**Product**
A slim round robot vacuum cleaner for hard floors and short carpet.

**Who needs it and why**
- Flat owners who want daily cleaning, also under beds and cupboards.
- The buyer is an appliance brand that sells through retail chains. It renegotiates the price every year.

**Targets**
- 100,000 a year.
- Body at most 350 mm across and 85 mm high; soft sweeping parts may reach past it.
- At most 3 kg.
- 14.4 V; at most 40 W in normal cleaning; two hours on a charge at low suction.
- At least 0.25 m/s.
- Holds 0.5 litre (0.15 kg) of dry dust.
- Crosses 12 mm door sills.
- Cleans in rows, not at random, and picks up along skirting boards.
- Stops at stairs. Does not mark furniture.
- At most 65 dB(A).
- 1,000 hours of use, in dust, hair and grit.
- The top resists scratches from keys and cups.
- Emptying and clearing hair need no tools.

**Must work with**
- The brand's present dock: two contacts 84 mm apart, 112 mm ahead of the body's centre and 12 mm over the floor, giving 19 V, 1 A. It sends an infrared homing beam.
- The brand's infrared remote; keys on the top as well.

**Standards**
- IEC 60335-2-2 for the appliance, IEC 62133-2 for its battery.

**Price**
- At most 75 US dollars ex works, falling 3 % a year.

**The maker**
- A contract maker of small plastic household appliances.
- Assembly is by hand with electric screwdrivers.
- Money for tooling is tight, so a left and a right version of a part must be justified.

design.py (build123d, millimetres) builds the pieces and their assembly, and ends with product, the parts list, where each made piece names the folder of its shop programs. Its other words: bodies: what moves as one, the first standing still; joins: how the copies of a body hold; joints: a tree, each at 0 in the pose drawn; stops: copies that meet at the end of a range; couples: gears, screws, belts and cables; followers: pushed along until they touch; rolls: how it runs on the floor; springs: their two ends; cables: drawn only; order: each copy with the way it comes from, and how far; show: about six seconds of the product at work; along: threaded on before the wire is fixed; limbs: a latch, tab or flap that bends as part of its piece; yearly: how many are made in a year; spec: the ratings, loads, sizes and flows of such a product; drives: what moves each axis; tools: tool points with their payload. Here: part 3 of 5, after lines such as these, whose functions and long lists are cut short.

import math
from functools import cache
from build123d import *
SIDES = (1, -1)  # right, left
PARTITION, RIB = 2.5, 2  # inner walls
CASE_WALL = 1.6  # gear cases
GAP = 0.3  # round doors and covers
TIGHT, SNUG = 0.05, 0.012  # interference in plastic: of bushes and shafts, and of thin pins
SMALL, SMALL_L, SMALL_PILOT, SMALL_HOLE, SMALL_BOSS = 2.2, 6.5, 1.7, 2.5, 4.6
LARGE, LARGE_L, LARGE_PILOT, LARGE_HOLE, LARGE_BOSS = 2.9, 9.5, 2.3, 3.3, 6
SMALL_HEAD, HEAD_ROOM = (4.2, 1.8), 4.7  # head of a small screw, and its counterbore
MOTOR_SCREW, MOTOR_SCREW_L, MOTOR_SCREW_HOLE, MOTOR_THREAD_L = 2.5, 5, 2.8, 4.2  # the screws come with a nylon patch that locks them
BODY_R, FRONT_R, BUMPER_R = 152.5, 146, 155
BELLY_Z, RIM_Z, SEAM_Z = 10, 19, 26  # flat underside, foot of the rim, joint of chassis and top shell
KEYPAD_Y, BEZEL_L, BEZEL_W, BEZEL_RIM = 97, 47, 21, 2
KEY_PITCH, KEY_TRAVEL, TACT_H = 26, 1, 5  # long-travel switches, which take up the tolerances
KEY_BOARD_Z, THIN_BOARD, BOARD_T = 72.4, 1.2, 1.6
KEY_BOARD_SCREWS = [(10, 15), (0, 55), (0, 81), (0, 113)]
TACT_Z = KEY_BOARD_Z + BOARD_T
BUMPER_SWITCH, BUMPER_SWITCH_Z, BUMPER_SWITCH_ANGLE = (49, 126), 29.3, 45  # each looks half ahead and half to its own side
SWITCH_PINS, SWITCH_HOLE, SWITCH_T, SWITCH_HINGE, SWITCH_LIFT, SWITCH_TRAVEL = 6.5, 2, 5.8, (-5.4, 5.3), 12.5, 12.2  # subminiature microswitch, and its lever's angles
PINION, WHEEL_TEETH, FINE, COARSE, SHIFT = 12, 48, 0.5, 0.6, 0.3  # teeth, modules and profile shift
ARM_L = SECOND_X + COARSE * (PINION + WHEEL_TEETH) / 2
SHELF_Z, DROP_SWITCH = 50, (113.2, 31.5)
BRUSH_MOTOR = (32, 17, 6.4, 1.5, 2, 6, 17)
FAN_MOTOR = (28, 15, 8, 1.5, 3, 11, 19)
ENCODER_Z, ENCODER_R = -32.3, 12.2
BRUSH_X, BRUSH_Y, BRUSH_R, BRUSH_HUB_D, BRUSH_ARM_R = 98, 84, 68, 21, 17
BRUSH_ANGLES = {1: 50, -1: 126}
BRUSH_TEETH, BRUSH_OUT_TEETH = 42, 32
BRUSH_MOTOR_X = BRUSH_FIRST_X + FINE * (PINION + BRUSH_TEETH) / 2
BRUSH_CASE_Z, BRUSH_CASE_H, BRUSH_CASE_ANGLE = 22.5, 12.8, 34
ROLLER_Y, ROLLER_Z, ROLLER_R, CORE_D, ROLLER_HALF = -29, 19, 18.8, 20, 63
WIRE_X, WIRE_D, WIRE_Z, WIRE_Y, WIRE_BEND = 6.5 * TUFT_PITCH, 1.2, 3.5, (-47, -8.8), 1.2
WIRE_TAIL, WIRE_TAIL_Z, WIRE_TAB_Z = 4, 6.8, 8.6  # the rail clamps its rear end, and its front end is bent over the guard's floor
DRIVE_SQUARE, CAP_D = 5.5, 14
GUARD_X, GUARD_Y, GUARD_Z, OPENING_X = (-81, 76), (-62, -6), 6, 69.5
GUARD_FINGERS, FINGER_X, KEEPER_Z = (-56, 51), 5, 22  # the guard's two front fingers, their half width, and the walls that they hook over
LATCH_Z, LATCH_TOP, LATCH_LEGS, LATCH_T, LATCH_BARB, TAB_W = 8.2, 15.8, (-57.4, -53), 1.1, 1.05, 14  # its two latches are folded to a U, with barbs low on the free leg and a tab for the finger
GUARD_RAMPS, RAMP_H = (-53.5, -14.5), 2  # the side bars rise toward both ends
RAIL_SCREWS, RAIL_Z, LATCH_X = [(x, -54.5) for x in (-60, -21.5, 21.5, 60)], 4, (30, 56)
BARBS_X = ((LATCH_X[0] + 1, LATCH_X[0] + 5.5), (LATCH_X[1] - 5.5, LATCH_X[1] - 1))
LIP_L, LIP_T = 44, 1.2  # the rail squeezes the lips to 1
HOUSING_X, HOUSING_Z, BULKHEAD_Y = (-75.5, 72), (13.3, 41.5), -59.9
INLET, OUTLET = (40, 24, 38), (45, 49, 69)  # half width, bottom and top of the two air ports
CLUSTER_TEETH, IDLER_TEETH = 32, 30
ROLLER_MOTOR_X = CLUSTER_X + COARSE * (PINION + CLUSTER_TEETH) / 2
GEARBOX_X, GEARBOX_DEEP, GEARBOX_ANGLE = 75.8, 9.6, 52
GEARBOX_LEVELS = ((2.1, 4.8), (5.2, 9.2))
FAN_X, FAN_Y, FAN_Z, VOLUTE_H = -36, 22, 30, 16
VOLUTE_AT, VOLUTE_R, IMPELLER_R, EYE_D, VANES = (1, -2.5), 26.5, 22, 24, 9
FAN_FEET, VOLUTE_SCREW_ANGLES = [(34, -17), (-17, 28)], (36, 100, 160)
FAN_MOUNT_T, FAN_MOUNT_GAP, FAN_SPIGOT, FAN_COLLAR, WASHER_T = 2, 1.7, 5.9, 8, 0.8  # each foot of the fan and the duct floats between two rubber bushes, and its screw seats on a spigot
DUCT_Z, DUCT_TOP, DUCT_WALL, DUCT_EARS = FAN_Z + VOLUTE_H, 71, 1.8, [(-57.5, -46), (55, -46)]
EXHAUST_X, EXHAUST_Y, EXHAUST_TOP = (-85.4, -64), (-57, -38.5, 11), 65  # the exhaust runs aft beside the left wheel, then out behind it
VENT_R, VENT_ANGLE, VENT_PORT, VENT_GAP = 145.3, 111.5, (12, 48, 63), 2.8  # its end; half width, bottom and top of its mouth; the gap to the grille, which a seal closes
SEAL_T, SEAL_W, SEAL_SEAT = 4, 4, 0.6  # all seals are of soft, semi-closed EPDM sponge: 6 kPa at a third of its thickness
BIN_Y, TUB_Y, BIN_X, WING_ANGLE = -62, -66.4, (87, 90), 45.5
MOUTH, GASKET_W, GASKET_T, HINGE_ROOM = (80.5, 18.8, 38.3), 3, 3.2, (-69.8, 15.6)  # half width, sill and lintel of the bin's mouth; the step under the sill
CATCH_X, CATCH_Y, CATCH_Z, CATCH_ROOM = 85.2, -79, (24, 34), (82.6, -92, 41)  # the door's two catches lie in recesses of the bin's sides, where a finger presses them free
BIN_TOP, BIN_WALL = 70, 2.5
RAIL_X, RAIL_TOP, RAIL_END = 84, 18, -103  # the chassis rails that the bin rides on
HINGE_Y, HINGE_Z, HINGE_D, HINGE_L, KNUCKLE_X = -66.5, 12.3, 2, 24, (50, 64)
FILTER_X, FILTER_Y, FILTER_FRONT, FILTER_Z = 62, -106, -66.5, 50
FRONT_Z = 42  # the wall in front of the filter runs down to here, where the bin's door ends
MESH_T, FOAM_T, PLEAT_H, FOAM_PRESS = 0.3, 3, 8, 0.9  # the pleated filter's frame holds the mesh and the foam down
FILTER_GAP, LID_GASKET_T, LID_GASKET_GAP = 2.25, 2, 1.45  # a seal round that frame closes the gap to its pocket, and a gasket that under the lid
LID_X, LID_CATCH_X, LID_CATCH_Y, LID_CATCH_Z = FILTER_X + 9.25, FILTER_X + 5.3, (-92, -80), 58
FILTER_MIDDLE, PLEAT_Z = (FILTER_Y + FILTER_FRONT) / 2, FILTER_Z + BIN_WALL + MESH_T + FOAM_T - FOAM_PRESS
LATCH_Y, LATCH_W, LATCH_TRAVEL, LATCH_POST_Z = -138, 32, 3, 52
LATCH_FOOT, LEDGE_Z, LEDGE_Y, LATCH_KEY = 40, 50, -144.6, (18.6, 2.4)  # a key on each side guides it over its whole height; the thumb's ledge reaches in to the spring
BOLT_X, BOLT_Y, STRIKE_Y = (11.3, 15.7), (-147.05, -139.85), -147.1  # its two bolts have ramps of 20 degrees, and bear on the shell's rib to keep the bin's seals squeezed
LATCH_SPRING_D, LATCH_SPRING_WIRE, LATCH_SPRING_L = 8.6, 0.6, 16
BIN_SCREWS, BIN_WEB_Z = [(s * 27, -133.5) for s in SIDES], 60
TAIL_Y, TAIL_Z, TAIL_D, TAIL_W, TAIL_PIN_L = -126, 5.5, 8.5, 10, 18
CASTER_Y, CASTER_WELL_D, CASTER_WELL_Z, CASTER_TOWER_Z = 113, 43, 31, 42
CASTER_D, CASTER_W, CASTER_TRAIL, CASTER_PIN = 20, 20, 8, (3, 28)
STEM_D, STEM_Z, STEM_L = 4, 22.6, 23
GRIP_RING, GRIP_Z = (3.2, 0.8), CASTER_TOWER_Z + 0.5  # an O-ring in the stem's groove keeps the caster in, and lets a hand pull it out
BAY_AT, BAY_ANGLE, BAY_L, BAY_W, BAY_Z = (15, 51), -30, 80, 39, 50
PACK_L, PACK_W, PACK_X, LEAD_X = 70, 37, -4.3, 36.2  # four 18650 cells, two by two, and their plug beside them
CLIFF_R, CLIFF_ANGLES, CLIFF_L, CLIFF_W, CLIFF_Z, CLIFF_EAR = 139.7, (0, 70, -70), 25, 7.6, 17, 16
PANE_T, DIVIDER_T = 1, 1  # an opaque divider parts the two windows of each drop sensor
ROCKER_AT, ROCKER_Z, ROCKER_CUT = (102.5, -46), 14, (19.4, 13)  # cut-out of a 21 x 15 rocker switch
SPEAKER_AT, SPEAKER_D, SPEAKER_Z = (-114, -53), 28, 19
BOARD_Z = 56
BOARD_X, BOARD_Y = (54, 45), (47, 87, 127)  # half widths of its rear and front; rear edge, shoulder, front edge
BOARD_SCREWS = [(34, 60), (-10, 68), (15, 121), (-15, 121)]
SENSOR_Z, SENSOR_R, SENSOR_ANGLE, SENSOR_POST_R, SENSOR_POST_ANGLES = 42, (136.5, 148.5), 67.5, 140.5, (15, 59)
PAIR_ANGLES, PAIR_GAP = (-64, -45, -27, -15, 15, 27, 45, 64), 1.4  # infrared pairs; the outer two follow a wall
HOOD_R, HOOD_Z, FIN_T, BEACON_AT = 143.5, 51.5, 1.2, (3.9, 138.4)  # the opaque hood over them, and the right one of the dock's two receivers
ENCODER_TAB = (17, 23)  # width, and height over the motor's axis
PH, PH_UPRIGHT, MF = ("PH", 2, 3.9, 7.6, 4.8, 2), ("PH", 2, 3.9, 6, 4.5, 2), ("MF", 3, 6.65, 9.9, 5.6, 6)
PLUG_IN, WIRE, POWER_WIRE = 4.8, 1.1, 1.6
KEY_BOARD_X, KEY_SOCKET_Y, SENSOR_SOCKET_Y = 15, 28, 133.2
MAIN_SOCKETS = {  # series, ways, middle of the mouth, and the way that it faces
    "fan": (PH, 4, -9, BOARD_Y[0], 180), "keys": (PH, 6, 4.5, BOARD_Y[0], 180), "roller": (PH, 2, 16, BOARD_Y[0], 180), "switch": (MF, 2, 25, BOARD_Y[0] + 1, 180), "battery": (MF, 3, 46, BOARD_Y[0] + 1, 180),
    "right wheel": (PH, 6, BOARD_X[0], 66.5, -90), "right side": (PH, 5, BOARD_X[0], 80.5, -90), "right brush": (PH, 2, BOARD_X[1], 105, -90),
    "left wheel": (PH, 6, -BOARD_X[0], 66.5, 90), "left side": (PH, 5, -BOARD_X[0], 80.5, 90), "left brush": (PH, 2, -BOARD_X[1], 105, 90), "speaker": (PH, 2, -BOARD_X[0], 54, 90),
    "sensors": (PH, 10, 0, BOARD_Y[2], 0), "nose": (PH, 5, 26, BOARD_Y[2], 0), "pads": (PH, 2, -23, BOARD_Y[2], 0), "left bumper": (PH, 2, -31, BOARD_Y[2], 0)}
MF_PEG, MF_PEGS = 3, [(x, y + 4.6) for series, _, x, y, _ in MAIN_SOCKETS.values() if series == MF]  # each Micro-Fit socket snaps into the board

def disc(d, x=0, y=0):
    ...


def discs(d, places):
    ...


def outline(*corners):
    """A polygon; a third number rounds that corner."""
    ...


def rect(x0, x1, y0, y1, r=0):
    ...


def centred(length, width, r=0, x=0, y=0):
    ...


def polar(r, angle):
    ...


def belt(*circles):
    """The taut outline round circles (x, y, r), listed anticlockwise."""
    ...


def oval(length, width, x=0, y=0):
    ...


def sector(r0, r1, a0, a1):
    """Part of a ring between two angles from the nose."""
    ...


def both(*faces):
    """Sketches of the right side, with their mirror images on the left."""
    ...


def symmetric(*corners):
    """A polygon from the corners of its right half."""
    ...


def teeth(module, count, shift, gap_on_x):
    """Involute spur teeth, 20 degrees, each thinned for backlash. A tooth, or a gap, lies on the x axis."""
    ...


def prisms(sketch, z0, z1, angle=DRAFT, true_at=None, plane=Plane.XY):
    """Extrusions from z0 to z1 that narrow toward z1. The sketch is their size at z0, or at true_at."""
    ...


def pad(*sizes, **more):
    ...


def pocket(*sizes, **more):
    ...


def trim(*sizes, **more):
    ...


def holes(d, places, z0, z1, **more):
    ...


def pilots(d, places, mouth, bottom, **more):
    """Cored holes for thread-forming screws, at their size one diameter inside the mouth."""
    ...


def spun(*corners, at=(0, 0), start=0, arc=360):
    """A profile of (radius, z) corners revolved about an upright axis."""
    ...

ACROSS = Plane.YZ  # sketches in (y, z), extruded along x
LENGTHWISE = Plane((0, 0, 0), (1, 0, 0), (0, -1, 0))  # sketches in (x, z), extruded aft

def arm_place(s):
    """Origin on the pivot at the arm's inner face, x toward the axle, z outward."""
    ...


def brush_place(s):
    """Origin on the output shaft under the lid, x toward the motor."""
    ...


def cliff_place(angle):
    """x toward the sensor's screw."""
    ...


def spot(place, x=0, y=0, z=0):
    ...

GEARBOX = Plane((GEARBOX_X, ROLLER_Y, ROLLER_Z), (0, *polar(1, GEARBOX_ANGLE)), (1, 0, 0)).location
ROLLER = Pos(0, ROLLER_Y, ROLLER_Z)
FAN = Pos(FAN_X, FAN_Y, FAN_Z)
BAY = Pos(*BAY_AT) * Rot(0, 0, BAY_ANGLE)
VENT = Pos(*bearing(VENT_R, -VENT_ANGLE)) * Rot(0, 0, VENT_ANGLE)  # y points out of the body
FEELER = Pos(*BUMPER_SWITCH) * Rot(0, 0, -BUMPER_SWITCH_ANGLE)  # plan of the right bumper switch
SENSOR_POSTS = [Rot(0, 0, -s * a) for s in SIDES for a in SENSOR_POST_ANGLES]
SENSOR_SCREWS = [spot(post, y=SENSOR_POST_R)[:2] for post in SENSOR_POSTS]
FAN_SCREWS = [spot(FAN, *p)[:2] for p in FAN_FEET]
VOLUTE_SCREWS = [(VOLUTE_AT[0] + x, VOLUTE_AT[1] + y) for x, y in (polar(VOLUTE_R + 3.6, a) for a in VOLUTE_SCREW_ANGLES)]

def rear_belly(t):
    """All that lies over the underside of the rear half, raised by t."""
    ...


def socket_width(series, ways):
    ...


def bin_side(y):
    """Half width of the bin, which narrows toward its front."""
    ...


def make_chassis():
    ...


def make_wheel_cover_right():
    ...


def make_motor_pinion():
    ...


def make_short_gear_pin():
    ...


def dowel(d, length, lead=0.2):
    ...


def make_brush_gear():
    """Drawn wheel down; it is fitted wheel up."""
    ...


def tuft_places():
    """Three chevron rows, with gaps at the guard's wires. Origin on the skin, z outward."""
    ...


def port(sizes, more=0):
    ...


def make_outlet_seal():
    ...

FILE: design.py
def make_roller_drive_gear():
    z0, z1 = GEARBOX_LEVELS[1]
    with BuildPart() as gear:
        pad(teeth(COARSE, IDLER_TEETH, SHIFT, False), z0, z1, 0)
        pocket(disc(14) - disc(7), z1, z1 - 1.3, 0)
        pad(disc(9.75), z0, -6.5, 0.5, true_at=-0.6)  # 0.25 of play in its bush, for shrinkage and heat
        pad(disc(3), z1, z1 + 1.9, 0)
        pocket(Rot(0, 0, 45 - GEARBOX_ANGLE) * centred(DRIVE_SQUARE, DRIVE_SQUARE, 0.4), -7, z0 + 0.8, true_at=-6.5)
    return gear.part


# Guard

def ramp_section():
    return outline((-45.3, RAIL_Z + 3.2), (-45.3, RAIL_Z + 4.6), (BULKHEAD_Y + 2.6, 24), (BULKHEAD_Y + 2.6, 21.3), (-48.6, RAIL_Z + 6), (-48.7, RAIL_Z + 3.2))


def make_guard():
    (x0, x1), (y0, y1), z, top = GUARD_X, GUARD_Y, GUARD_Z, HOUSING_Z[0] - 0.1
    x0, x1, y0, y1 = x0 + GAP, x1 - GAP, y0 + GAP, y1 - 0.1
    with BuildPart() as guard:
        pad(rect(x0, x1, y0, y1, 1), top, z)
        chamfer(guard.edges().group_by(Axis.Z)[0].sort_by(Axis.Y)[-1], 0.9)
        pocket(rect(x0 + 1.8, x1 - 1.8, y0 + 1.8, y1 - 1.9), top + 1, z + RIB, true_at=top)
        pad([rect(s * OPENING_X, s * (OPENING_X + 1.6), y0 + 1, -44) for s in SIDES], z + 1, top)
        for ramp, end in zip(GUARD_RAMPS, (y0, y1)):
            for a, b in ((x0, -OPENING_X), (OPENING_X, x1)):
                pad(outline((ramp, z + 1), (ramp, z + RIB), (end + math.copysign(1, ramp - end), z + RIB + RAMP_H), (end + math.copysign(1, ramp - end), z + 1)), a + 1, b - 1, 0, plane=ACROSS)
                pocket(outline((ramp, z), (end, z + RAMP_H), (end, z)), a, b, 0, plane=ACROSS)
        finger = outline((y1 - 2, z + 1), (y1 - 0.72, z + 1), (y1 - 0.2, KEEPER_Z + 0.15), (y1 + 1.1, KEEPER_Z + 0.15), (y1 + 1.05, KEEPER_Z + 1), (y1 - 0.3, KEEPER_Z + 4), (y1 - 1.2, KEEPER_Z + 4))
        for x in GUARD_FINGERS:
            pocket(rect(x - FINGER_X - 1.2, x + FINGER_X + 1.2, y1 - 3, y1 + 1), top + 1, z + RIB, true_at=z + RIB)
            pocket(rect(x - FINGER_X - 1.3, x + FINGER_X + 1.3, y1 - 0.62, y1 + 1), z - 1, top + 1, true_at=top)
            add(prisms(finger, x - FINGER_X, x + FINGER_X, 0, plane=ACROSS)[0] & prisms(rect(x - FINGER_X, x + FINGER_X, y1 - 5, y1 + 5), z, KEEPER_Z + 5)[0])
        pocket(rect(-OPENING_X, OPENING_X, y0 - 1, -10.5), z - 1, top + 1, true_at=top)
        pad(ramp_section(), -OPENING_X - 0.3, OPENING_X + 0.3, 0, plane=ACROSS)
        pocket([rect(s * (OPENING_X - 0.2), s * 75, y0, -44) for s in SIDES], 30, top, true_at=top)
        with BuildPart() as bosses:
            pad(discs(SMALL_BOSS - 0.2, RAIL_SCREWS), 22, RAIL_Z + 2.2, true_at=RAIL_Z + 2.2)
            pad(both(rect(WIRE_X - 1.8, WIRE_X + 1.8, WIRE_Y[0] - WIRE_TAIL - 2.4, WIRE_Y[0] + 1.4)), 16, RAIL_Z + 3.2, true_at=RAIL_Z + 3.2)
            trim(outline((-45.5, 0), (-45.5, RAIL_Z + 4.3), (BULKHEAD_Y + 2.6, 23.4), (BULKHEAD_Y + 2.6, 0)), -70, 70, 0, plane=ACROSS)
        pilots(SMALL_PILOT, RAIL_SCREWS, RAIL_Z + 2.2, 17)
        pocket(both(rect(WIRE_X - 0.7, WIRE_X + 0.7, WIRE_Y[0] - WIRE_TAIL - 0.3, WIRE_Y[0] + 0.7)), RAIL_Z + 3, WIRE_TAIL_Z + WIRE_D / 2, 0)
        pocket([centred(WIRE_D + 0.9, WIRE_D + 0.1, 0.3, s * WIRE_X + 0.4, WIRE_Y[1]) for s in SIDES], z - 1, z + RIB + 1, 0)
        # Saddle and end stop for the roller's cap, and room for the drive's bearing
        pad(rect(HOUSING_X[0] + 0.2, HOUSING_X[0] + 1.8, ROLLER_Y - 6, ROLLER_Y + 6), z + 1, ROLLER_Z - CAP_D / 2 - 0.1)
        pad(rect(x0 + 1, -ROLLER_HALF - 13.9, ROLLER_Y - 5, ROLLER_Y + 5), z + 1, ROLLER_Z + 3, true_at=ROLLER_Z)
        pocket(disc(17.8, ROLLER_Y, ROLLER_Z), OPENING_X, x1 + 1, 0, plane=ACROSS)
        pad([centred(3.2, 20, 1, x, ROLLER_Y - 1) for x in (x1 - 3.1, x0 + 4.5)], z, z - 1, 15)  # skids
    return guard.part


def latch_bow(inset):
    """Side view of a latch's U, with its legs drawn on below the rail."""
    (y0, y1), lean = LATCH_LEGS, 0.12
    r = (y1 - y0) / 2 - inset
    return belt(((y0 + y1) / 2, 0, r + lean), ((y0 + y1) / 2, LATCH_TOP - inset - r, r - lean / 3))


def make_guard_rail():
    z0, z1, y0, leg, middle = RAIL_Z, RAIL_Z + 2.2, GUARD_Y[0] + GAP, LATCH_LEGS[0], sum(LATCH_X) / 2
    with BuildPart() as rail:
        pad(rect(-OPENING_X + GAP, OPENING_X - GAP, y0, -45.3, 0.6), z1, z0, 8)
        pocket(outline((GUARD_RAMPS[0], z0), (y0, z0 + 1.2), (y0, z0)), -OPENING_X, OPENING_X, 0, plane=ACROSS)
        pocket([*both(rect(*LATCH_X, y0 - 1, LATCH_LEGS[1] - 0.5)), *both(rect(WIRE_X - 0.9, WIRE_X + 0.9, WIRE_Y[0] - 0.9, -44))], z0 - 1, z1 + 1, 0)
        # Two latches. A finger pushes each tab 2 ahead with 8 N, and its barbs leave the housing's apron
        bow = (latch_bow(0) - latch_bow(LATCH_T)).intersect(rect(-70, -40, z0, 30))[0]
        barb = outline((leg + 0.5, LATCH_Z), (leg - LATCH_BARB, LATCH_Z), (leg - LATCH_BARB, LATCH_Z + 0.4), (leg + 0.5, LATCH_Z + 3.4))
        tab = outline((leg + 0.5, z0), (leg + 0.5, z1 - 0.3), (y0, z1 - 0.3), (y0, z0 - 1), (y0 + 1.3, z0 - 1), (y0 + 2, z0))
        for s in SIDES:
            for section, (a, b) in ((bow, (BARBS_X[0][0], BARBS_X[1][1])), *((barb, span) for span in BARBS_X), (tab, (middle - TAB_W / 2, middle + TAB_W / 2))):
                pad(section, s * a, s * b, 0, plane=ACROSS)
        holes(HEAD_ROOM, RAIL_SCREWS, z0 - 1, z0 + 1)
        holes(SMALL_HOLE, RAIL_SCREWS, z0, z1 + 1)
    return rail.part


LIP = ((-50, RAIL_Z + 2.2), (-44.9, RAIL_Z + 2.2), (-42.6, 0.6), (-41.9, 0.9), (-44.2, RAIL_Z + 2.2 + LIP_T), (-50, RAIL_Z + 2.2 + LIP_T))


def make_scraper_lip():
    with BuildPart() as lip:
        pad(outline(*LIP), -LIP_L / 2, LIP_L / 2, 0, plane=ACROSS)
    return lip.part


def wire_corners(tab_bent):
    y0, y1 = WIRE_Y
    tab = [(0, y1, WIRE_TAB_Z), (WIRE_TAIL, y1, WIRE_TAB_Z)] if tab_bent else [(0, y1, WIRE_TAB_Z + WIRE_TAIL - (2 - math.pi / 2) * WIRE_BEND)]
    return [(0, y0 - WIRE_TAIL, WIRE_TAIL_Z), (0, y0, WIRE_TAIL_Z), (0, y0, WIRE_Z), (0, y1, WIRE_Z), *tab]


def guard_wire(tab_bent):
    corners = wire_corners(tab_bent)
    with BuildPart() as wire:
        with BuildLine():
            FilletPolyline(*corners, radius=WIRE_BEND)
        with BuildSketch(Plane(corners[0], z_dir=(0, 1, 0))):
            Circle(WIRE_D / 2)
        sweep()
    return wire.part


def make_guard_wire():
    return guard_wire(True)


# Fan, about its own axis

def volute_plan(more):
    (x, y), r = VOLUTE_AT, VOLUTE_R + more
    return [disc(2 * r, x, y), rect(EXHAUST_X[0] - FAN_X + RIB - more, x - 3, y - r + 0.2, y - VOLUTE_R + 16 + more)]


def make_volute():
    with BuildPart() as volute:
        pad(volute_plan(RIB), 0, VOLUTE_H)
        pad(discs(SMALL_BOSS - 0.2, VOLUTE_SCREWS), 0, VOLUTE_H, true_at=VOLUTE_H)
        pad([belt((x, y, 5.8), (x * 0.6, y * 0.6, 6.5)) for x, y in FAN_FEET], 0, RIB, 0)
        pocket(volute_plan(0), VOLUTE_H + 1, RIB, true_at=RIB)
        pilots(SMALL_PILOT, VOLUTE_SCREWS, VOLUTE_H, -1)
        holes(FAN_COLLAR, FAN_FEET, -1, RIB + 1)
        holes(FAN_MOTOR[2] + 0.1, [(0, 0)], -1, RIB + 1)
        holes(MOTOR_SCREW_HOLE, [(0, s * FAN_MOTOR[6] / 2) for s in SIDES], -1, RIB + 1)
    return volute.part


def make_impeller():
    z0, z1, r = 4.7, VOLUTE_H - 0.7, IMPELLER_R
    arc = lambda shift: [polar(10.5, shift / 10.5), polar(16.5, 25 + shift / 16.5), polar(r - 0.3, 47 + shift / r)]
    vane = Face(Wire([Edge.make_three_point_arc(*arc(-45)), Edge.make_three_point_arc(*arc(45)), *(Edge.make_line(arc(-45)[k], arc(45)[k]) for k in (0, 2))]))
    with BuildPart() as impeller:
        add(spun((0, z0 - 1.8), (3.2, z0 - 1.8), (3.3, z0), (r, z0), (r, z0 + 1.3), (4.5, z0 + 1.5), (3, z0 + 5), (2.6, z0 + 6.3), (0, z0 + 6.3)))
        with PolarLocations(0, VANES):
            add(prisms(vane, z0 + 1, z1))
        holes(FAN_MOTOR[4] - TIGHT, [(0, 0)], 0, z1)
    return impeller.part


def make_fan_mount():
    bore, collar, high = FAN_SPIGOT / 2 + 0.1, FAN_COLLAR / 2 - 0.02, FAN_MOUNT_GAP + RIB / 2 - 0.1
    with BuildPart() as mount:
        add(spun((bore, 0), (5, 0), (5, FAN_MOUNT_T), (collar, FAN_MOUNT_T), (collar, high), (bore, high)))
    return mount.part


DUCT_SEAL_Y = BULKHEAD_Y + 1.95
DUCT_MOUTH_Y = DUCT_SEAL_Y + 0.7 * SEAL_T


def duct_plan(inset, mouth):
    half = OUTLET[0] + 2.6
    return belt((FAN_X, FAN_Y, 19.5 - inset), (8 - half, -90, 8 - inset), (half - 8, -90, 8 - inset), (half - 8, -45, 8 - inset)).intersect(rect(-90, 90, mouth, 90))[0]


def exhaust_plan(inset, mouth=0):
    (x0, x1), (y0, y1, y2) = EXHAUST_X, EXHAUST_Y
    end = lambda s: spot(VENT, s * (VENT_PORT[0] + DUCT_WALL - inset), mouth)[:2]
    return outline((x1 - inset, y2 - inset, 4 - inset), (x0 + inset, y2 - inset, 4 - inset), (x0 + inset, y1 - inset, 2 + inset), end(1), end(-1), (x0 - 7, y0 + inset, 20 + inset), (x1 - inset, y0 + inset, 15 - inset))


def make_duct_floor():
    """Closes the volute, and is the floor of the duct and of the exhaust."""
    z0, z1, (x0, x1) = DUCT_Z, DUCT_Z + RIB, EXHAUST_X
    with BuildPart() as floor:
        pad([duct_plan(0, DUCT_MOUTH_Y), exhaust_plan(0), rect(x1 - 2, FAN_X, DUCT_EARS[0][1] - 2, 0), *(belt((x, y, 5.8), (x * 0.8, y, 7)) for x, y in DUCT_EARS),
             *(Pos(FAN_X, FAN_Y) * f for f in (*volute_plan(RIB), *discs(5.4, VOLUTE_SCREWS)))], z0, z1, 0)
        pad(Pos(FAN_X, FAN_Y) * (disc(2 * VOLUTE_R - 0.1, *VOLUTE_AT) - disc(2 * VOLUTE_R - 2.3, *VOLUTE_AT)), z0, z0 - 1, 0)  # spigot
        pad([duct_plan(2, DUCT_MOUTH_Y + 1) - duct_plan(3, DUCT_MOUTH_Y - 1), (exhaust_plan(2) - exhaust_plan(3)).intersect(rect(-125, 0, -70, -10))], z1, z1 + 1, 0)  # they locate the hoods for welding
        add(spun((0, z0 - 1), (EYE_D / 2, z0 - 1), (EYE_D / 2, z0 + 0.6), (EYE_D / 2 + 1.4, z1), (EYE_D / 2 + 1.4, z1 + 0.5), (0, z1 + 0.5), at=(FAN_X, FAN_Y)), mode=Mode.SUBTRACT)
        pocket(rect(x0 + RIB, x1 - RIB, EXHAUST_Y[2] - RIB - 15.8, EXHAUST_Y[2] - RIB, 2), z0 - 1, z1 + 1, 0)  # the air rises here from the volute
        holes(SMALL_HOLE, [spot(FAN, *p) for p in VOLUTE_SCREWS], z0 - 2, z1 + 1)
        holes(FAN_COLLAR, DUCT_EARS, z0 - 1, z1 + 1)
    return floor.part


def make_duct_hood():
    z0 = DUCT_Z + RIB
    with BuildPart() as duct:
        pad(duct_plan(0, DUCT_MOUTH_Y), z0, DUCT_TOP)
        fillet(duct.edges().group_by(Axis.Z)[-1].sort_by(Axis.Y)[1:], 3)
        room = prisms(duct_plan(DUCT_WALL, DUCT_MOUTH_Y - 3), z0 - 1, DUCT_TOP - 2.2, true_at=z0)[0]
        add(room.fillet(1.3, room.edges().group_by(Axis.Z)[-1].sort_by(Axis.Y)[1:]), mode=Mode.SUBTRACT)
    return duct.part


def make_exhaust_hood():
    z0 = DUCT_Z + RIB
    with BuildPart() as duct:
        pad(exhaust_plan(0), z0, EXHAUST_TOP)
        pocket(exhaust_plan(DUCT_WALL, 0.3), z0 - 1, VENT_PORT[2], true_at=z0)
    return duct.part


# Bin

def bin_plan(inset, front):
    return symmetric((bin_side(front) - inset, front), (bin_side(-160) - inset, -160)).intersect(Rot(0, 0, 90) * disc(2 * (BODY_R - 0.1 - inset)))[0]


def latch_plan(more):
    return symmetric((10, -130.6 + more), (29.5 + more, -127 + more, 3 + more), (37 + more, -156)).intersect(Rot(0, 0, 90) * disc(2 * (BODY_R - 0.1 - BIN_WALL + 0.6 * more)))[0]


def rail_room(more):
    return prisms(both(rect(RAIL_X - GAP - more, 100, RAIL_END - GAP - more, -55)), 5, RAIL_TOP + 0.1 + more, true_at=RAIL_TOP)


def latch_window():
    return prisms(rect(-12.3, 12.3, -158, -148), BIN_TOP + 1, LEDGE_Z - LATCH_TRAVEL, true_at=LEDGE_Z - LATCH_TRAVEL)


def make_bin_tub():
    w, low, (step_y, step_z) = BIN_WALL, 5, HINGE_ROOM
    with BuildPart() as room:
        pad(bin_plan(w, -60), BIN_TOP + 1, low, true_at=BIN_TOP)
        add(rear_belly(w), mode=Mode.INTERSECT)
        add(rail_room(w), mode=Mode.SUBTRACT)
        pocket(latch_plan(w), low - 1, BIN_TOP + 2, true_at=BIN_WEB_Z)
        # Sill and jambs of the mouth
        pocket(outline((-55, 0), (-55, MOUTH[1]), (step_y + 0.6, MOUTH[1]), (step_y - w, step_z + 0.4), (step_y - w - 1.2, BELLY_Z)), -100, 100, 0, plane=ACROSS)
        pocket(both(rect(MOUTH[0], 100, TUB_Y - w, -55)), low, BIN_TOP + 2, true_at=28)
        pocket(both(rect(MOUTH[0], 100, CATCH_ROOM[1] - w, -55)), low, CATCH_ROOM[2] + w, true_at=28)
    with BuildPart() as tub:
        pad(bin_plan(0, TUB_Y), BIN_TOP, low)
        pad(both(sector(BODY_R - 2.4, BODY_R - 0.15, 180 - WING_ANGLE, 145)), BIN_TOP, low)
        add(rear_belly(0), mode=Mode.INTERSECT)
        add(rail_room(0), mode=Mode.SUBTRACT)
        add(room.part, mode=Mode.SUBTRACT)
        pocket(rect(-100, 100, step_y, -55), low, step_z, true_at=step_z)
        pocket(rect(-48, 48, -106.5, -77, 2), low, BELLY_Z + 0.3, 0)  # recess for a label
        holes(4, [(0, -93)], low, BELLY_Z + 0.7)
        # Recesses for the door's catches, each with the strap that its barb hooks behind
        pocket(both(rect(CATCH_ROOM[0], 100, CATCH_ROOM[1], -55)), low, CATCH_ROOM[2], true_at=28)
        pad(both(rect(CATCH_X + 0.15, CATCH_X + 1.6, CATCH_Y, TUB_Y - 2)), CATCH_ROOM[2] + 0.5, RAIL_TOP + 0.1, true_at=sum(CATCH_Z) / 2)
        # The latch's pocket, open below, with a web for the two screws
        pocket(latch_plan(0), low, BIN_WEB_Z, true_at=30)
        pocket(latch_plan(0.3), BIN_TOP + 1, BIN_WEB_Z + w, true_at=BIN_WEB_Z + w)
        pocket(rect(-LATCH_W / 2 - 0.25, LATCH_W / 2 + 0.25, -151, -131.6).intersect(Rot(0, 0, 90) * disc(2 * (BODY_R - w - 0.35)))[0], BIN_WEB_Z - 1, BIN_WEB_Z + w + 1, 0)
        key, half = LATCH_KEY[0] + GAP, LATCH_KEY[1] / 2 + 0.15
        guides = rect(key, key + 1.6, -149.6, -127.6), *(rect(LATCH_W / 2 + GAP, key + 1, LATCH_Y + s * half, LATCH_Y + s * (half + 1.7)) for s in SIDES)
        pad(both(*guides), BIN_WEB_Z, LATCH_FOOT - LATCH_TRAVEL)
        pocket(centred(2 * key, 2 * half, 0, 0, LATCH_Y), BIN_WEB_Z, BIN_WEB_Z + w + 1, 0)
        add(latch_window(), mode=Mode.SUBTRACT)
        holes(HEAD_ROOM, BIN_SCREWS, BIN_WEB_Z - 1, BIN_WEB_Z + 0.6)
        holes(SMALL_HOLE, BIN_SCREWS, BIN_WEB_Z - 1, BIN_WEB_Z + w + 1)
        # Knuckles of the door's hinge, and lugs of the rear roller
        for s in SIDES:
            pad([belt((HINGE_Y, HINGE_Z, 2.3), (step_y - 1.5, BELLY_Z + 1.25, 1.2)), outline((step_y - 0.5, HINGE_Z), (HINGE_Y - 0.2, HINGE_Z), (HINGE_Y - 0.3, MOUTH[1]), (step_y + 0.8, MOUTH[1]), (step_y - 0.5, step_z + 0.5))], *(s * x for x in KNUCKLE_X), 0, plane=ACROSS)
            pad(belt((TAIL_Y, TAIL_Z, 2.4), (TAIL_Y + 0.5, BELLY_Z + 3, 4)).intersect(rect(-140, -110, 0, BELLY_Z + 1))[0], s * (TAIL_W / 2 + 0.4), s * (TAIL_W / 2 + 2.4), 0, plane=ACROSS)
        holes(HINGE_D - SNUG, [(HINGE_Y, HINGE_Z)], -70, 70, plane=ACROSS)
        holes(HINGE_D - SNUG, [(TAIL_Y, TAIL_Z)], -10, 10, plane=ACROSS)
    return tub.part


def outlet_window():
    return prisms(rect(-OUTLET[0], OUTLET[0], PLEAT_Z + PLEAT_H - 0.5, OUTLET[2], 1), -BIN_Y - 1, -FILTER_FRONT + 0.6, 0, plane=LENGTHWISE)[0]


def make_bin_top():
    w, z0, z1, x = BIN_WALL, BIN_TOP, BIN_TOP + BIN_WALL, FILTER_X
    with BuildPart() as top:
        pad([bin_plan(0, BIN_Y), *both(sector(BODY_R - 2.2, BODY_R - 0.1, 180 - WING_ANGLE, 145))], z0, z1, 0)
        pad(bin_plan(w + 0.15, TUB_Y - w - 0.2).intersect(rect(-100, 100, -122, 0))[0] - bin_plan(w + 1.35, -60), z0, z0 - 1.5, 0)  # locates it in the tub for welding
        pad(rect(-x - w, x + w, FILTER_Y - w, BIN_Y, 0), z0, FILTER_Z)
        pad(rect(-x - w, x + w, FILTER_FRONT - 1, BIN_Y, 0), z0, FRONT_Z)  # the outlet's seal bears on this wall
        pad(rect(-MOUTH[0] - 0.05, MOUTH[0] + 0.05, TUB_Y - w, TUB_Y - 0.25), z0, MOUTH[2], true_at=MOUTH[2] + 2)  # lintel of the mouth
        for s in SIDES:  # ears that carry the bin's tail on the walls of its bay
            pad(outline((RAIL_END, z0 + 1), (RAIL_END - 5, z0), (-120, z0), (-120, z1), (RAIL_END, z1)), s * (BIN_X[0] + 1), s * (BIN_X[1] + 3), 0, plane=ACROSS)
        pad(both(rect(MOUTH[0] - 2, MOUTH[0] - 0.3, TUB_Y - w - 3, TUB_Y - 1)), z0, MOUTH[2] + 0.5, true_at=MOUTH[2])
        pad(both(rect(LID_CATCH_X, LID_CATCH_X + RIB, LID_CATCH_Y[0] - 2, LID_CATCH_Y[1] + 2)), z0, LID_CATCH_Z, true_at=LID_CATCH_Z)
        pad(rect(-16, 16, FILTER_Y - 17, FILTER_Y - 3, 2), z0, z0 - w)
        pad(rect(-LID_X - 2.25, LID_X + 2.25, FILTER_Y - 5.5, BIN_Y - 1), z0, z0 - w, 0)
        pocket(rect(-x, x, FILTER_Y, FILTER_FRONT), z1 + 1, FILTER_Z + w, true_at=z0)
        pocket([rect(-LID_X - 0.25, LID_X + 0.25, FILTER_Y - 3.4, BIN_Y - 1.1, 0), rect(-13, 13, FILTER_Y - 14, FILTER_Y, 2)], z1 + 1, z0, 0)  # seat of the lid
        pocket(both(rect(LID_CATCH_X - 2.4, LID_CATCH_X - 0.05, LID_CATCH_Y[0] - 0.4, LID_CATCH_Y[1] + 0.4)), z0 + 1, z0 - w - 1, 0)
        pocket([centred(30, 15.4, 1, 32.4 * i, FILTER_Y + 10.2 + 17.6 * j) for i in (-1, 0, 1) for j in (0, 1)], FILTER_Z - 1, FILTER_Z + w + 1, 0)
        add(outlet_window(), mode=Mode.SUBTRACT)
        pad(discs(SMALL_BOSS, BIN_SCREWS), z0, BIN_WEB_Z + w)
        pad(disc(LARGE_BOSS, 0, LATCH_Y), z0, LATCH_POST_Z)
        pilots(SMALL_PILOT, BIN_SCREWS, BIN_WEB_Z + w, z0 + 0.3)
        pilots(LARGE_PILOT, [(0, LATCH_Y)], LATCH_POST_Z, z0 + 0.3)
        pocket(both(rect(BOLT_X[0] - 0.4, BOLT_X[1] + 0.4, BOLT_Y[0] - GAP, BOLT_Y[1] + GAP)), z0 - 1, z1 + 1, 0)
    return top.part


def make_filter_lid():
    z0, z1, x, hook, catch = BIN_TOP, BIN_TOP + BIN_WALL, FILTER_X, LID_CATCH_X, LID_CATCH_Z
    with BuildPart() as lid:
        pad(rect(-LID_X, LID_X, FILTER_Y - 3.15, BIN_Y - 1.35, 1), z1, z0 + LID_GASKET_GAP, 0)
        pad(Pos(0, FILTER_MIDDLE) * filter_plan(), z1, z0, 0)
        pad(rect(-12, 12, FILTER_Y - 8, FILTER_Y, 1.5), z1, z0 + LID_GASKET_GAP, 0)  # for a fingernail
        pad(both(rect(x - FILTER_GAP - 1.8, x - FILTER_GAP - 0.2, FILTER_Y + FILTER_GAP, FILTER_FRONT - FILTER_GAP)), z0, PLEAT_Z + PLEAT_H)  # they hold the filter down
        arm = outline((hook - 1.5, z1 - 0.5), (hook - 0.2, z1 - 0.5), (hook - 0.2, catch + 0.1), (hook + 0.7, catch - 0.38), (hook + 0.7, catch - 1), (hook - 0.3, catch - 3.5), (hook - 1.25, catch - 3.5))  # the barbs are slanted: a fingernail levers the lid off with about 15 N
        pad(both(arm), -LID_CATCH_Y[1], -LID_CATCH_Y[0], 0, plane=LENGTHWISE)
    return lid.part


def filter_plan(inset=0.5):
    """The filter's pocket, less inset all round."""
    return centred(2 * (FILTER_X - inset), FILTER_FRONT - FILTER_Y - 2 * inset, 1)


def make_lid_gasket():
    """It also closes the slots of the two catches."""
    with BuildPart() as foam:
        pad(centred(2 * LID_X - 0.5, FILTER_FRONT - FILTER_Y + 6.2, 1) - filter_plan(0), 0, LID_GASKET_T, 0)
        pocket(both(centred(3, LID_CATCH_Y[1] - LID_CATCH_Y[0] + 1, 0.5, FILTER_X + 4.5, sum(LID_CATCH_Y) / 2 - FILTER_MIDDLE)), -1, LID_GASKET_T + 1, 0)
    return foam.part


def make_filter_seal():
    with BuildPart() as foam:
        pad(filter_plan(FILTER_GAP - GASKET_W) - filter_plan(FILTER_GAP), 0, 3, 0)
    return foam.part


def make_filter_mesh():
    with BuildPart() as mesh:
        pad(filter_plan(), 0, MESH_T, 0)
    return mesh.part


def make_filter_foam():
    with BuildPart() as foam:
        pad(filter_plan(), 0, FOAM_T, 0)
    return foam.part


def make_pleated_filter():
    folds, half, wide = 56, FILTER_X - FILTER_GAP - 1.5, (FILTER_FRONT - FILTER_Y) / 2 - FILTER_GAP - 1.5
    zigzag = [(-half + 2 * half * k / folds, FOAM_PRESS + 0.1 + (PLEAT_H - FOAM_PRESS - 1.6) * (k % 2)) for k in range(folds + 1)]
    with BuildPart() as pleats:
        pad(filter_plan(FILTER_GAP) - filter_plan(FILTER_GAP + 2), 0, PLEAT_H, 0)
        pad(outline(*zigzag, *((x, z + 1.2) for x, z in zigzag[::-1])), -wide, wide, 0, plane=LENGTHWISE)
    return pleats.part


def end_grooves():
    return [prisms(belt((HINGE_Y, HINGE_Z, 1.08), (HINGE_Y + 8, HINGE_Z, 1.25)), s * (KNUCKLE_X[1] + 0.2), s * 90, 0, plane=ACROSS)[0] for s in SIDES]


def make_bin_door():
    """The hinge pins lie in grooves that open to the rear in the middle and to the front at the ends."""
    w, top, x, back = BIN_WALL, FRONT_Z - 0.25, BIN_X[0] - 0.6, BIN_Y - BIN_WALL
    with BuildPart() as door:
        pad(outline((BIN_Y, top - 0.05), (back, top), (back, HINGE_Z + 3.2), (HINGE_Y - 1.9, HINGE_Z + 2.2), (HINGE_Y - 1.9, HINGE_Z - 2.2), (HINGE_Y + 2.4, HINGE_Z - 2.3), (BIN_Y, HINGE_Z + 1)), -x, x, 0, plane=ACROSS)
        pocket(both(rect(RAIL_X - GAP, 100, 0, RAIL_TOP + 0.3)), -BIN_Y - 1, -HINGE_ROOM[0], true_at=-BIN_Y, plane=LENGTHWISE)
        for s in SIDES:
            pocket([belt((HINGE_Y, HINGE_Z, 2.6), (HINGE_Y - 4, HINGE_Z, 3.6)), rect(HINGE_Y, BIN_Y, 0, HINGE_Z), rect(HINGE_Y - 4, back, HINGE_Z, MOUTH[1])], s * (KNUCKLE_X[0] - 0.25), s * (KNUCKLE_X[1] + 0.25), 0, plane=ACROSS)
        add(end_grooves(), mode=Mode.SUBTRACT)
        pocket(belt((HINGE_Y, HINGE_Z, 1.08), (HINGE_Y - 8, HINGE_Z, 1.25)), -KNUCKLE_X[0], KNUCKLE_X[0], 0, plane=ACROSS)
        hook, y = CATCH_X, CATCH_Y
        catch = outline((hook - 1.6, back + 1), (hook, back + 1), (hook, y - 0.1), (hook + 0.85, y - 0.1), (hook + 0.85, y - 2.8), (hook - 0.1, y - 5.5), (hook - 1, y - 5.5))  # its square barb is also its button
        add(Compound(prisms(both(catch), *CATCH_Z, 0)) & prisms(rect(-x, x, *CATCH_Z), -back - 1, 6 - y, plane=LENGTHWISE)[0])
        pocket(port(INLET), -BIN_Y - 1, -BIN_Y + w + 1, 0, plane=LENGTHWISE)
    return door.part


def make_door_gasket():
    half, z0, z1 = MOUTH
    with BuildPart() as foam:
        pad(centred(2 * (half + GASKET_W), z1 - z0 + 2 * GASKET_W, 1) - centred(2 * half, z1 - z0, 1), 0, GASKET_T, 0)
    return foam.part


def make_hinge_pin():
    """Knurled in the middle, where the tub's knuckle grips it."""
    return dowel(HINGE_D, HINGE_L, 0.3)


def make_bin_latch():
    top, low, r, (y0, y1) = BIN_TOP - 0.1, LEDGE_Z, BODY_R - BIN_WALL - 0.6, BOLT_Y
    plan = lambda inset: rect(-LATCH_W / 2 + inset, LATCH_W / 2 - inset, -152, -131.85 - inset).intersect(Rot(0, 0, 90) * disc(2 * (r - inset)))[0]
    recess = lambda more: rect(-11 - more, 11 + more, -160, LEDGE_Y + more)
    with BuildPart() as latch:
        for end in (top, LATCH_FOOT):
            pad([plan(0), centred(2 * LATCH_KEY[0], LATCH_KEY[1], 0, 0, LATCH_Y)], low, end)
        pad(rect(-12, 12, -153, -148).intersect(Rot(0, 0, 90) * disc(2 * (BODY_R - 0.2)))[0], low, low + 2.2, 0)  # ledge for the thumb
        pocket(recess(0), top + 1, low + 2.2, true_at=top)
        pocket(plan(1.8) + disc(LATCH_SPRING_D + 1.4, 0, LATCH_Y), LATCH_FOOT - 1, low, true_at=low)
        pocket((plan(2) + disc(LATCH_SPRING_D + 1, 0, LATCH_Y)) - recess(1.5), low, LATCH_POST_Z + LATCH_SPRING_L, true_at=top)
        for s in SIDES:
            pad(outline((y0, top - 1), (y1, top - 1), (y1 - 0.05, top + 2.6), (y0 + 0.75, top + 5), (y0 + 0.06, top + 5)), *(s * x for x in BOLT_X), 0, plane=ACROSS)
        holes(LARGE_BOSS + 0.3, [(0, LATCH_Y)], low, top + 1)
    return latch.part


def make_washer():
    with BuildPart() as washer:
        pad(disc(9) - disc(3.2), 0, WASHER_T, 0)
    return washer.part


def barrel(d, width, crown, bore):
    """A crowned roller about z, centred."""
    with BuildLine() as edge:
        ThreePointArc((d / 2 - crown, -width / 2), (d / 2, 0), (d / 2 - crown, width / 2))
        Polyline((d / 2 - crown, width / 2), (bore / 2, width / 2), (bore / 2, -width / 2), (d / 2 - crown, -width / 2))
    return Solid.revolve(Plane.XZ * Face(edge.wire()), 360, Axis.Z)


def make_rear_roller():
    with BuildPart() as roller:
        add(barrel(TAIL_D, TAIL_W, 1.1, HINGE_D + 0.2))
    return roller.part


def make_rear_roller_pin():
    """Knurled at the end that goes in last."""
    return dowel(HINGE_D, TAIL_PIN_L, 0.3)


# Caster, about its swivel

STEM_GROOVE = GRIP_Z - STEM_Z - 0.65, GRIP_Z - STEM_Z + 0.65


def roller_slot(more):
    x, y = CASTER_W / 2 + 0.3 + more, CASTER_D / 2 + 0.6 + more
    return prisms(Pos(0, -CASTER_TRAIL) * symmetric((x, y + 0.2, 1 + more), (x, 2.2 - y), (4, -y)), 0, CASTER_D + 0.9 + more, true_at=CASTER_D)[0]


def make_caster_fork():
    r, top, w = CASTER_WELL_D / 2 - 1, 23.5, 1.8
    bowl = lambda t: spun((0, 4.2 + t), (r - 0.3 - t, 4.2 + t, 15.5 - t), (r - t, top + t), (0, top + t), start=-90)
    with BuildPart() as fork:
        add(bowl(0))
        add(bowl(w).cut(roller_slot(w)), mode=Mode.SUBTRACT)
        with BuildPart() as middle:
            pad([rect(-0.8, 0.8, 3, 30), *both(rect(7.6, 9, 3, 30))], 4, top - 1)
            pad(discs(5.6, [(s * (CASTER_W / 2 + 1.2), -CASTER_TRAIL) for s in SIDES]), 4, CASTER_D / 2 + 3.5)
            add(bowl(w / 2), mode=Mode.INTERSECT)
        pad(disc(STEM_D + 4.4), CASTER_D + 1.5, CASTER_WELL_Z - 0.05)
        add(roller_slot(0), mode=Mode.SUBTRACT)
        add(Compound(prisms([rect(x - 0.4, x + 0.4, 4, 30) for x in (-8.3, 0, 8.3)], 0, 14, 0)) - bowl(0.4), mode=Mode.SUBTRACT)  # three grooves down its nose
        pocket(centred(CASTER_PIN[1] + 1, CASTER_PIN[0] - 0.8, 0, 0, -CASTER_TRAIL), 0, CASTER_D / 2, true_at=CASTER_D / 2)  # the pin's ends lie open
        holes(STEM_D - TIGHT, [(0, 0)], STEM_Z, CASTER_WELL_Z)
        holes(CASTER_PIN[0] - TIGHT, [(-CASTER_TRAIL, CASTER_D / 2)], -20, 20, plane=ACROSS)
    return fork.part


def make_caster_roller():
    with BuildPart() as roller:
        add(barrel(CASTER_D, CASTER_W, 2.2, CASTER_PIN[0] + 0.15))
        for s in SIDES:
            pocket(disc(CASTER_PIN[0] + 0.15), s * CASTER_W / 2, s * 2.5, true_at=s * 2.5)
            pocket(disc(CASTER_D - 7.6) - disc(6.2), s * (CASTER_W / 2 + 1), s * 1, true_at=s * CASTER_W / 2)
    return roller.part


def make_caster_pin():
    """Knurled at the end that goes in last."""
    return dowel(*CASTER_PIN)


def make_caster_stem():
    """Knurled at its foot."""
    with BuildPart() as stem:
        add(dowel(STEM_D, STEM_L, 0.5))
        pocket(disc(STEM_D + 1) - disc(GRIP_RING[0]), *STEM_GROOVE, 0)
    return stem.part


def make_grip_ring():
    with BuildPart() as ring:
        Torus(sum(GRIP_RING) / 2, GRIP_RING[1] / 2)
    return ring.part


# Sensors, switches and boards

CLIFF_EAR_T, CLIFF_WIRES_X, PANE_X = 1, -9.8, CLIFF_L / 4 - 0.1
CLIFF_TOP = SEAM_Z + 0.5 + CLIFF_EAR_T


def cliff_room(inset=0):
    """The emitter's room, or the receiver's, about its own middle."""
    return centred(CLIFF_L / 2 - 2.1 - 2 * inset, CLIFF_W - 2.2 - 2 * inset, 0.3)


def make_drop_sensor_holder():
    """Opaque: its divider runs down between the two windows, so that light reaches the receiver only from the floor."""
    with BuildPart() as holder:
        pad(centred(CLIFF_L, CLIFF_W, 0.8), CLIFF_TOP, CLIFF_Z + PANE_T)
        pad(centred(DIVIDER_T, CLIFF_W - 0.3), CLIFF_Z + PANE_T, CLIFF_Z, 0)
        pad(oval(12, 5.6, CLIFF_EAR - 3.2), CLIFF_TOP, CLIFF_TOP - CLIFF_EAR_T, 0)
        pocket([Pos(s * PANE_X, 0) * cliff_room() for s in SIDES], CLIFF_TOP + 1, CLIFF_Z, true_at=CLIFF_TOP)
        holes(SMALL_HOLE, [(CLIFF_EAR, 0)], SEAM_Z, CLIFF_TOP + 1)
    return holder.part

def make_drop_sensor_window():
    half = CLIFF_W / 2 - 0.1
    with BuildPart() as window:
        pad(outline((DIVIDER_T / 2 + 0.05 - PANE_X, -half), (CLIFF_L / 2 - 0.1 - PANE_X, -half, 0.7), (CLIFF_L / 2 - 0.1 - PANE_X, half, 0.7), (DIVIDER_T / 2 + 0.05 - PANE_X, half)), 0, PANE_T, 0)
        pad(cliff_room(0.15), PANE_T, PANE_T + 0.6, 0)
    return window.part


def sensor_fins():
    """Plan of a fin between each emitter and its receiver, a cheek to each side of them, and the tee that gives each of the dock's receivers its own half of the view."""
    fins = [Rot(0, 0, -angle - 2 * k * PAIR_GAP) * rect(-FIN_T / 2, FIN_T / 2, HOOD_R + 0.2, SENSOR_R[1] - 0.2) for angle in PAIR_ANGLES for k in (-1, 0, 1)]
    return [*fins, rect(-FIN_T / 2, FIN_T / 2, SENSOR_R[0] + 0.4, SENSOR_R[1] - 1), rect(0.6 - BEACON_AT[0], BEACON_AT[0] - 0.6, SENSOR_R[1] - 0.2 - FIN_T, SENSOR_R[1] - 0.2)]


def hood_feet():
    return [post * outline((-2.8, SENSOR_POST_R - 2.6, 2.4), (2.8, SENSOR_POST_R - 2.6, 2.4), (2.8, HOOD_R), (-2.8, HOOD_R)) for post in SENSOR_POSTS]


def make_sensor_hood():
    """Opaque"""
    z0 = SENSOR_Z + THIN_BOARD
    with BuildPart() as hood:
        pad([sector(HOOD_R, SENSOR_R[1], -SENSOR_ANGLE, SENSOR_ANGLE), centred(4 * BEACON_AT[0], 9, 1, 0, SENSOR_R[0] + 4.6)], HOOD_Z, HOOD_Z + FIN_T, 0)
        pad(sensor_fins(), HOOD_Z, z0)
        pad(hood_feet(), z0, z0 + FIN_T, 0)
        for post in SENSOR_POSTS:
            add(post * prisms(outline((HOOD_R - 0.6, z0), (HOOD_R + 0.7, z0), (HOOD_R + 0.85, HOOD_Z + FIN_T), (HOOD_R - 0.45, HOOD_Z + FIN_T)), -3, 3, 0, plane=ACROSS)[0])
        holes(SMALL_HOLE, SENSOR_SCREWS, z0 - 1, z0 + FIN_T + 1)
    return hood.part


def board(edge, thickness, screws):
    with BuildPart() as bare:
        pad(edge, 0, thickness, 0)
        holes(SMALL_HOLE, screws, -1, thickness + 1)
    return bare.part


def make_drop_sensor_board():
    return board(rect(-CLIFF_L / 2, CLIFF_EAR + 3.2, -CLIFF_W / 2, CLIFF_W / 2, 1), THIN_BOARD, [(CLIFF_EAR, 0)])


def make_main_board():
    (x0, x1), (y0, y1, y2) = BOARD_X, BOARD_Y
    return board(symmetric((x0, y0, 1.5), (x0, y1 + 1, 1), (x1, y1 + 1, 1.5), (x1, y2, 1.5)) - discs(MF_PEG, MF_PEGS), BOARD_T, BOARD_SCREWS)


def make_key_board():
    return board(symmetric((KEY_BOARD_X, -13, 3), (KEY_BOARD_X, 86, 2), (21, 89, 2), (21, 106, 2), (7, 117, 2)), BOARD_T, KEY_BOARD_SCREWS)


def make_sensor_board():
    motors = both(disc(BRUSH_MOTOR[0] + 2, *spot(brush_place(1), BRUSH_MOTOR_X)[:2]))
    tongue = rect(-13, 13, SENSOR_SOCKET_Y - 3.4, SENSOR_R[0] + 2, 1.5)
    return board([sector(*SENSOR_R, -SENSOR_ANGLE, SENSOR_ANGLE).cut(*motors), tongue], THIN_BOARD, SENSOR_SCREWS)


def make_microswitch():
    """Lies on its side; origin midway between the holes, lever toward +y."""
    with BuildPart() as case:
        pad(rect(-6.4, 6.4, -1.5, 5), 0, SWITCH_T, 0)
        holes(SWITCH_HOLE, [(s * SWITCH_PINS / 2, 0) for s in SIDES], -1, SWITCH_T + 1)
        pocket(centred(2.5, 2.8, 0, -1.5, 3.6), 2, SWITCH_T - 2, 0)
        holes(1.3, [SWITCH_HINGE], 1.2, SWITCH_T - 1.2)
        pad([centred(0.5, 3.5, 0, x, -3.25) for x in (-5.08, 0, 5.08)], 2.3, SWITCH_T - 2.3, 0)
    return case.part


def make_microswitch_lever():
    """Origin on its hinge."""
    with BuildPart() as lever:
        pad([disc(1.2), Rot(0, 0, SWITCH_LIFT) * rect(0, 10.8, -0.15, 0.15)], 1.3, SWITCH_T - 1.3, 0)
        pad(centred(1.5, 2.1, 0, 3.9, -0.25), 2.15, SWITCH_T - 2.15, 0)
    return lever.part


def make_tact_switch():
    with BuildPart() as body:
        pad(centred(6, 6), 0, 3.5, 0)
        pad([centred(9, 0.7, 0, 0, s * 2.25) for s in SIDES], 0, 0.3, 0)
        holes(3.6, [(0, 0)], 0.7, 4)
    return body.part


def make_tact_button():
    with BuildPart() as button:
        pad(disc(3.5), 0.7 + KEY_TRAVEL, TACT_H, 0)
    return button.part


def make_rocker_switch():
    """Rim on z = 0, rocker toward +z."""
    with BuildPart() as housing:
        pad(centred(21, 15, 1), 0, 2, 0)
        pad(centred(ROCKER_CUT[0] - 0.3, ROCKER_CUT[1] - 0.3), 0, -12.5, 0)
        pad(both(outline((ROCKER_CUT[0] / 2 - 0.3, -RIB), (ROCKER_CUT[0] / 2 + 0.5, -RIB - 0.1), (ROCKER_CUT[0] / 2 - 0.3, -8))), -2.8, 2.8, 0, plane=LENGTHWISE)  # snaps
        pocket(centred(16.9, 11.3), 3, -4.6, 0)
        holes(1.3, [(0, 1)], -6.1, 6.1, plane=LENGTHWISE)
        pad([centred(0.8, 4.8, 0, x) for x in (0, 7)], -12.5, -20, 0)
    return housing.part


def make_rocker():
    """Origin on its pivot."""
    with BuildPart() as rocker:
        pad(disc(16.4).intersect(symmetric((0.1, 0.9), (8.3, 2.3), (8.3, -2)))[0], -5.5, 5.5, 0, plane=LENGTHWISE)
        pad(disc(1.2), -6.05, 6.05, 0, plane=LENGTHWISE)
    return rocker.part


def make_switch_boot():
    with BuildPart() as boot:
        pad(centred(25.3, 19.3, 2.6), 0, 2.2, 0)  # squeezed between the switch's rim and the recess
        pad(centred(23.4, 17.4, 2), 2.2, 3, 2)
        pad(centred(19.6, 14, 2), 3, 6, 3)
        pocket(centred(21 - 0.2, 15 - 0.2, 1), -1, 2, 0)
        pocket(centred(17.6, 12, 1), 2, 5.1, 3)
    return boot.part


def make_speaker():
    """Rim on z = 0, magnet toward +z."""
    r = SPEAKER_D / 2
    with BuildPart() as speaker:
        add(spun((r - 2, 0), (r, 0), (r, 1.4), (11, 3.2), (6.75, 3.2), (6.75, 5), (0, 5), (0, 1.2), (4, 1.9)))
    return speaker.part


def plug_section(series, ways, more=0):
    """With the rib that keys it."""
    half, high = socket_width(series, ways) / 2 - 0.6 + more, (1.6 if series[0] == "PH" else 1.9) + more
    return symmetric((half, -high), (half, high), (0.8, high), (0.8, high + 0.35))


def make_socket(series, ways):
    """Origin in the middle of its mouth, which faces +y."""
    with BuildPart() as socket:
        pad(centred(socket_width(series, ways), series[4]), 0, series[3], 0, plane=LENGTHWISE)
        pocket(plug_section(series, ways), -1, PLUG_IN, 0, plane=LENGTHWISE)
    return socket.part


def make_plug(series, ways):
    with BuildPart() as plug:
        pad(plug_section(series, ways, TIGHT / 2), 0, PLUG_IN, 0, plane=LENGTHWISE)
        pad(centred(socket_width(series, ways) - 0.1, series[4] - 0.4), 0, -series[5], 0, plane=LENGTHWISE)
    return plug.part


def pan_screw(d, length, head, high, point):
    """Cross-recessed pan head; origin under the head."""
    with BuildPart() as screw:
        add(spun((0, -length), (point[0], -length), (d / 2, point[1] - length), (d / 2, 0), (head / 2, 0), (head / 2, high * 0.58), (head / 3, high), (0, high)))
        pocket([centred(head * 0.55, head * 0.13), centred(head * 0.13, head * 0.55)], high + 1, high * 0.4, 0)
    return screw.part


def make_small_screw():
    return pan_screw(SMALL, SMALL_L, *SMALL_HEAD, (0.2, 1.76))


def make_board_screw():
    """ISO 7049 form F: its flat end stays clear of the glass and of the battery"""
    return pan_screw(SMALL, SMALL_L, *SMALL_HEAD, (0.7, 1.6))


def make_large_screw():
    return pan_screw(LARGE, LARGE_L, 5.5, 2.4, (0.3, 2.32))


def make_motor_screw():
    return pan_screw(MOTOR_SCREW, MOTOR_SCREW_L, 5, 2.1, (0.95, 0.3))


# Assembly

FLIP = Rot(180, 0, 0)  # screws that are driven from below
TO_RIGHT, TO_LEFT, AHEAD, AFT = Rot(0, 90, 0), Rot(0, -90, 0), Rot(-90, 0, 0), Rot(90, 0, 0)  # where a piece's z points
ARMS, BRUSH_CASES, CLIFFS = [arm_place(s) for s in SIDES], [brush_place(s) for s in SIDES], [cliff_place(a) for a in CLIFF_ANGLES]
WHEELS = [arm * Pos(ARM_L, 0) for arm in ARMS]
BRUSHES = [Pos(s * BRUSH_X, BRUSH_Y) * Rot(0, 0, BRUSH_ANGLES[s]) for s in SIDES]
BRUSH_MOTORS = [case * Pos(BRUSH_MOTOR_X, 0, BRUSH_CASE_H) * FLIP for case in BRUSH_CASES]
BRUSH_TURNS = [BRUSH_ANGLES[s] - 90 - s * (90 - BRUSH_CASE_ANGLE) for s in SIDES]  # of the output shafts in their cases
WHEEL_STAGE, BRUSH_STAGE, BRUSH_LAST = WHEEL_TEETH / PINION, BRUSH_TEETH / PINION, BRUSH_OUT_TEETH / PINION
ROLLER_DRIVE, FAN_DRIVE = GEARBOX * Pos(ROLLER_MOTOR_X, 0), FAN
ROLLER_END = ROLLER * Pos(-ROLLER_HALF - 0.5, 0) * TO_LEFT
CASTER = Pos(0, CASTER_Y)
ENCODERS = [arm * Pos(0, 0, ENCODER_Z) * Rot(0, 0, 90 - s * 90) * FLIP for arm, s in zip(ARMS, SIDES)]
BUMPER_SWITCHES = [Pos(0, 0, BUMPER_SWITCH_Z) * FEELER, Pos(-BUMPER_SWITCH[0], BUMPER_SWITCH[1], BUMPER_SWITCH_Z + SWITCH_T) * Rot(0, 0, BUMPER_SWITCH_ANGLE) * Rot(0, 180, 0)]
DROP_SWITCHES = [Pos(*DROP_SWITCH, SHELF_Z), Pos(-DROP_SWITCH[0], DROP_SWITCH[1], SHELF_Z + SWITCH_T) * Rot(0, 180, 0)]
TACTS = [Pos(x, y, TACT_Z) for x, y in ((0, 0), (KEY_PITCH / 2, KEYPAD_Y), (-KEY_PITCH / 2, KEYPAD_Y))]
ROCKER = Pos(*ROCKER_AT, ROCKER_Z) * FLIP
FILTER = Pos(0, FILTER_MIDDLE, FILTER_Z + BIN_WALL)
SOFT_FEET = [*((*p, FAN_Z) for p in FAN_SCREWS), *((*p, DUCT_Z) for p in DUCT_EARS)]  # undersides of the fan's two feet and the duct's two
SPIGOTS = [Pos(x, y, z + RIB + FAN_MOUNT_GAP) for x, y, z in SOFT_FEET]
TUFTS = [ROLLER * place for place in tuft_places()]
PACK = BAY * Pos(PACK_X, 0, BAY_Z - PACK_W / 2 - 0.1)
SOCKETS = {  # series, ways, place, and the piece that carries it
    **{name: (series, ways, Pos(x, y, BOARD_Z + BOARD_T + series[4] / 2) * Rot(0, 0, turn), "Main board-1") for name, (series, ways, x, y, turn) in MAIN_SOCKETS.items()},
    **{f"{side} encoder": (PH, 6, ENCODERS[k] * Pos(0, ENCODER_TAB[1], THIN_BOARD + PH[4] / 2), f"Encoder board-{k + 1}") for k, side in enumerate(("right", "left"))},
    "key board": (PH, 6, Pos(KEY_BOARD_X, KEY_SOCKET_Y, KEY_BOARD_Z - PH[4] / 2) * Rot(0, 0, 90) * FLIP, "Key board-1"),
    "sensor board": (PH_UPRIGHT, 10, Pos(0, SENSOR_SOCKET_Y, SENSOR_Z + THIN_BOARD + PH_UPRIGHT[3]) * AFT, "Sensor board-1"),
    "bay": (MF, 3, BAY * Pos(LEAD_X, 0, BAY_Z + 1 - MF[3]) * Rot(0, 0, 90) * AHEAD, "Chassis-1")}


def across(place, sizes):
    """The two screws in a motor's face, through a case wall."""
    return [place * Pos(0, s * sizes[6] / 2, RIB if sizes == FAN_MOTOR else CASE_WALL) for s in SIDES]


def at_height(places, z, turn=Location()):
    return [Pos(p[0], p[1], z) * turn for p in places]


def each(piece, places):
    return [place * piece for place in places]


def sockets(series, ways):
    return each(make_socket(series, ways), [place for s, w, place, _ in SOCKETS.values() if (s, w) == (series, ways)])


def plugs(series, ways):
    return each(make_plug(series, ways), [place for s, w, place, _ in SOCKETS.values() if (s[0], w) == (series[0], ways)])


if __name__ == "__main__":
    small, large, motor_screw, pinion_gear, short_pin = make_small_screw(), make_large_screw(), make_motor_screw(), make_motor_pinion(), make_short_gear_pin()
    switch, lever, outlet_seal, brush_gear, washer = make_microswitch(), make_microswitch_lever(), make_outlet_seal(), make_brush_gear(), make_washer()
    assembly = Compound(children=[
        make_chassis(),  # Chassis-1
        make_wheel_cover_right(),  # Right wheel cover-1
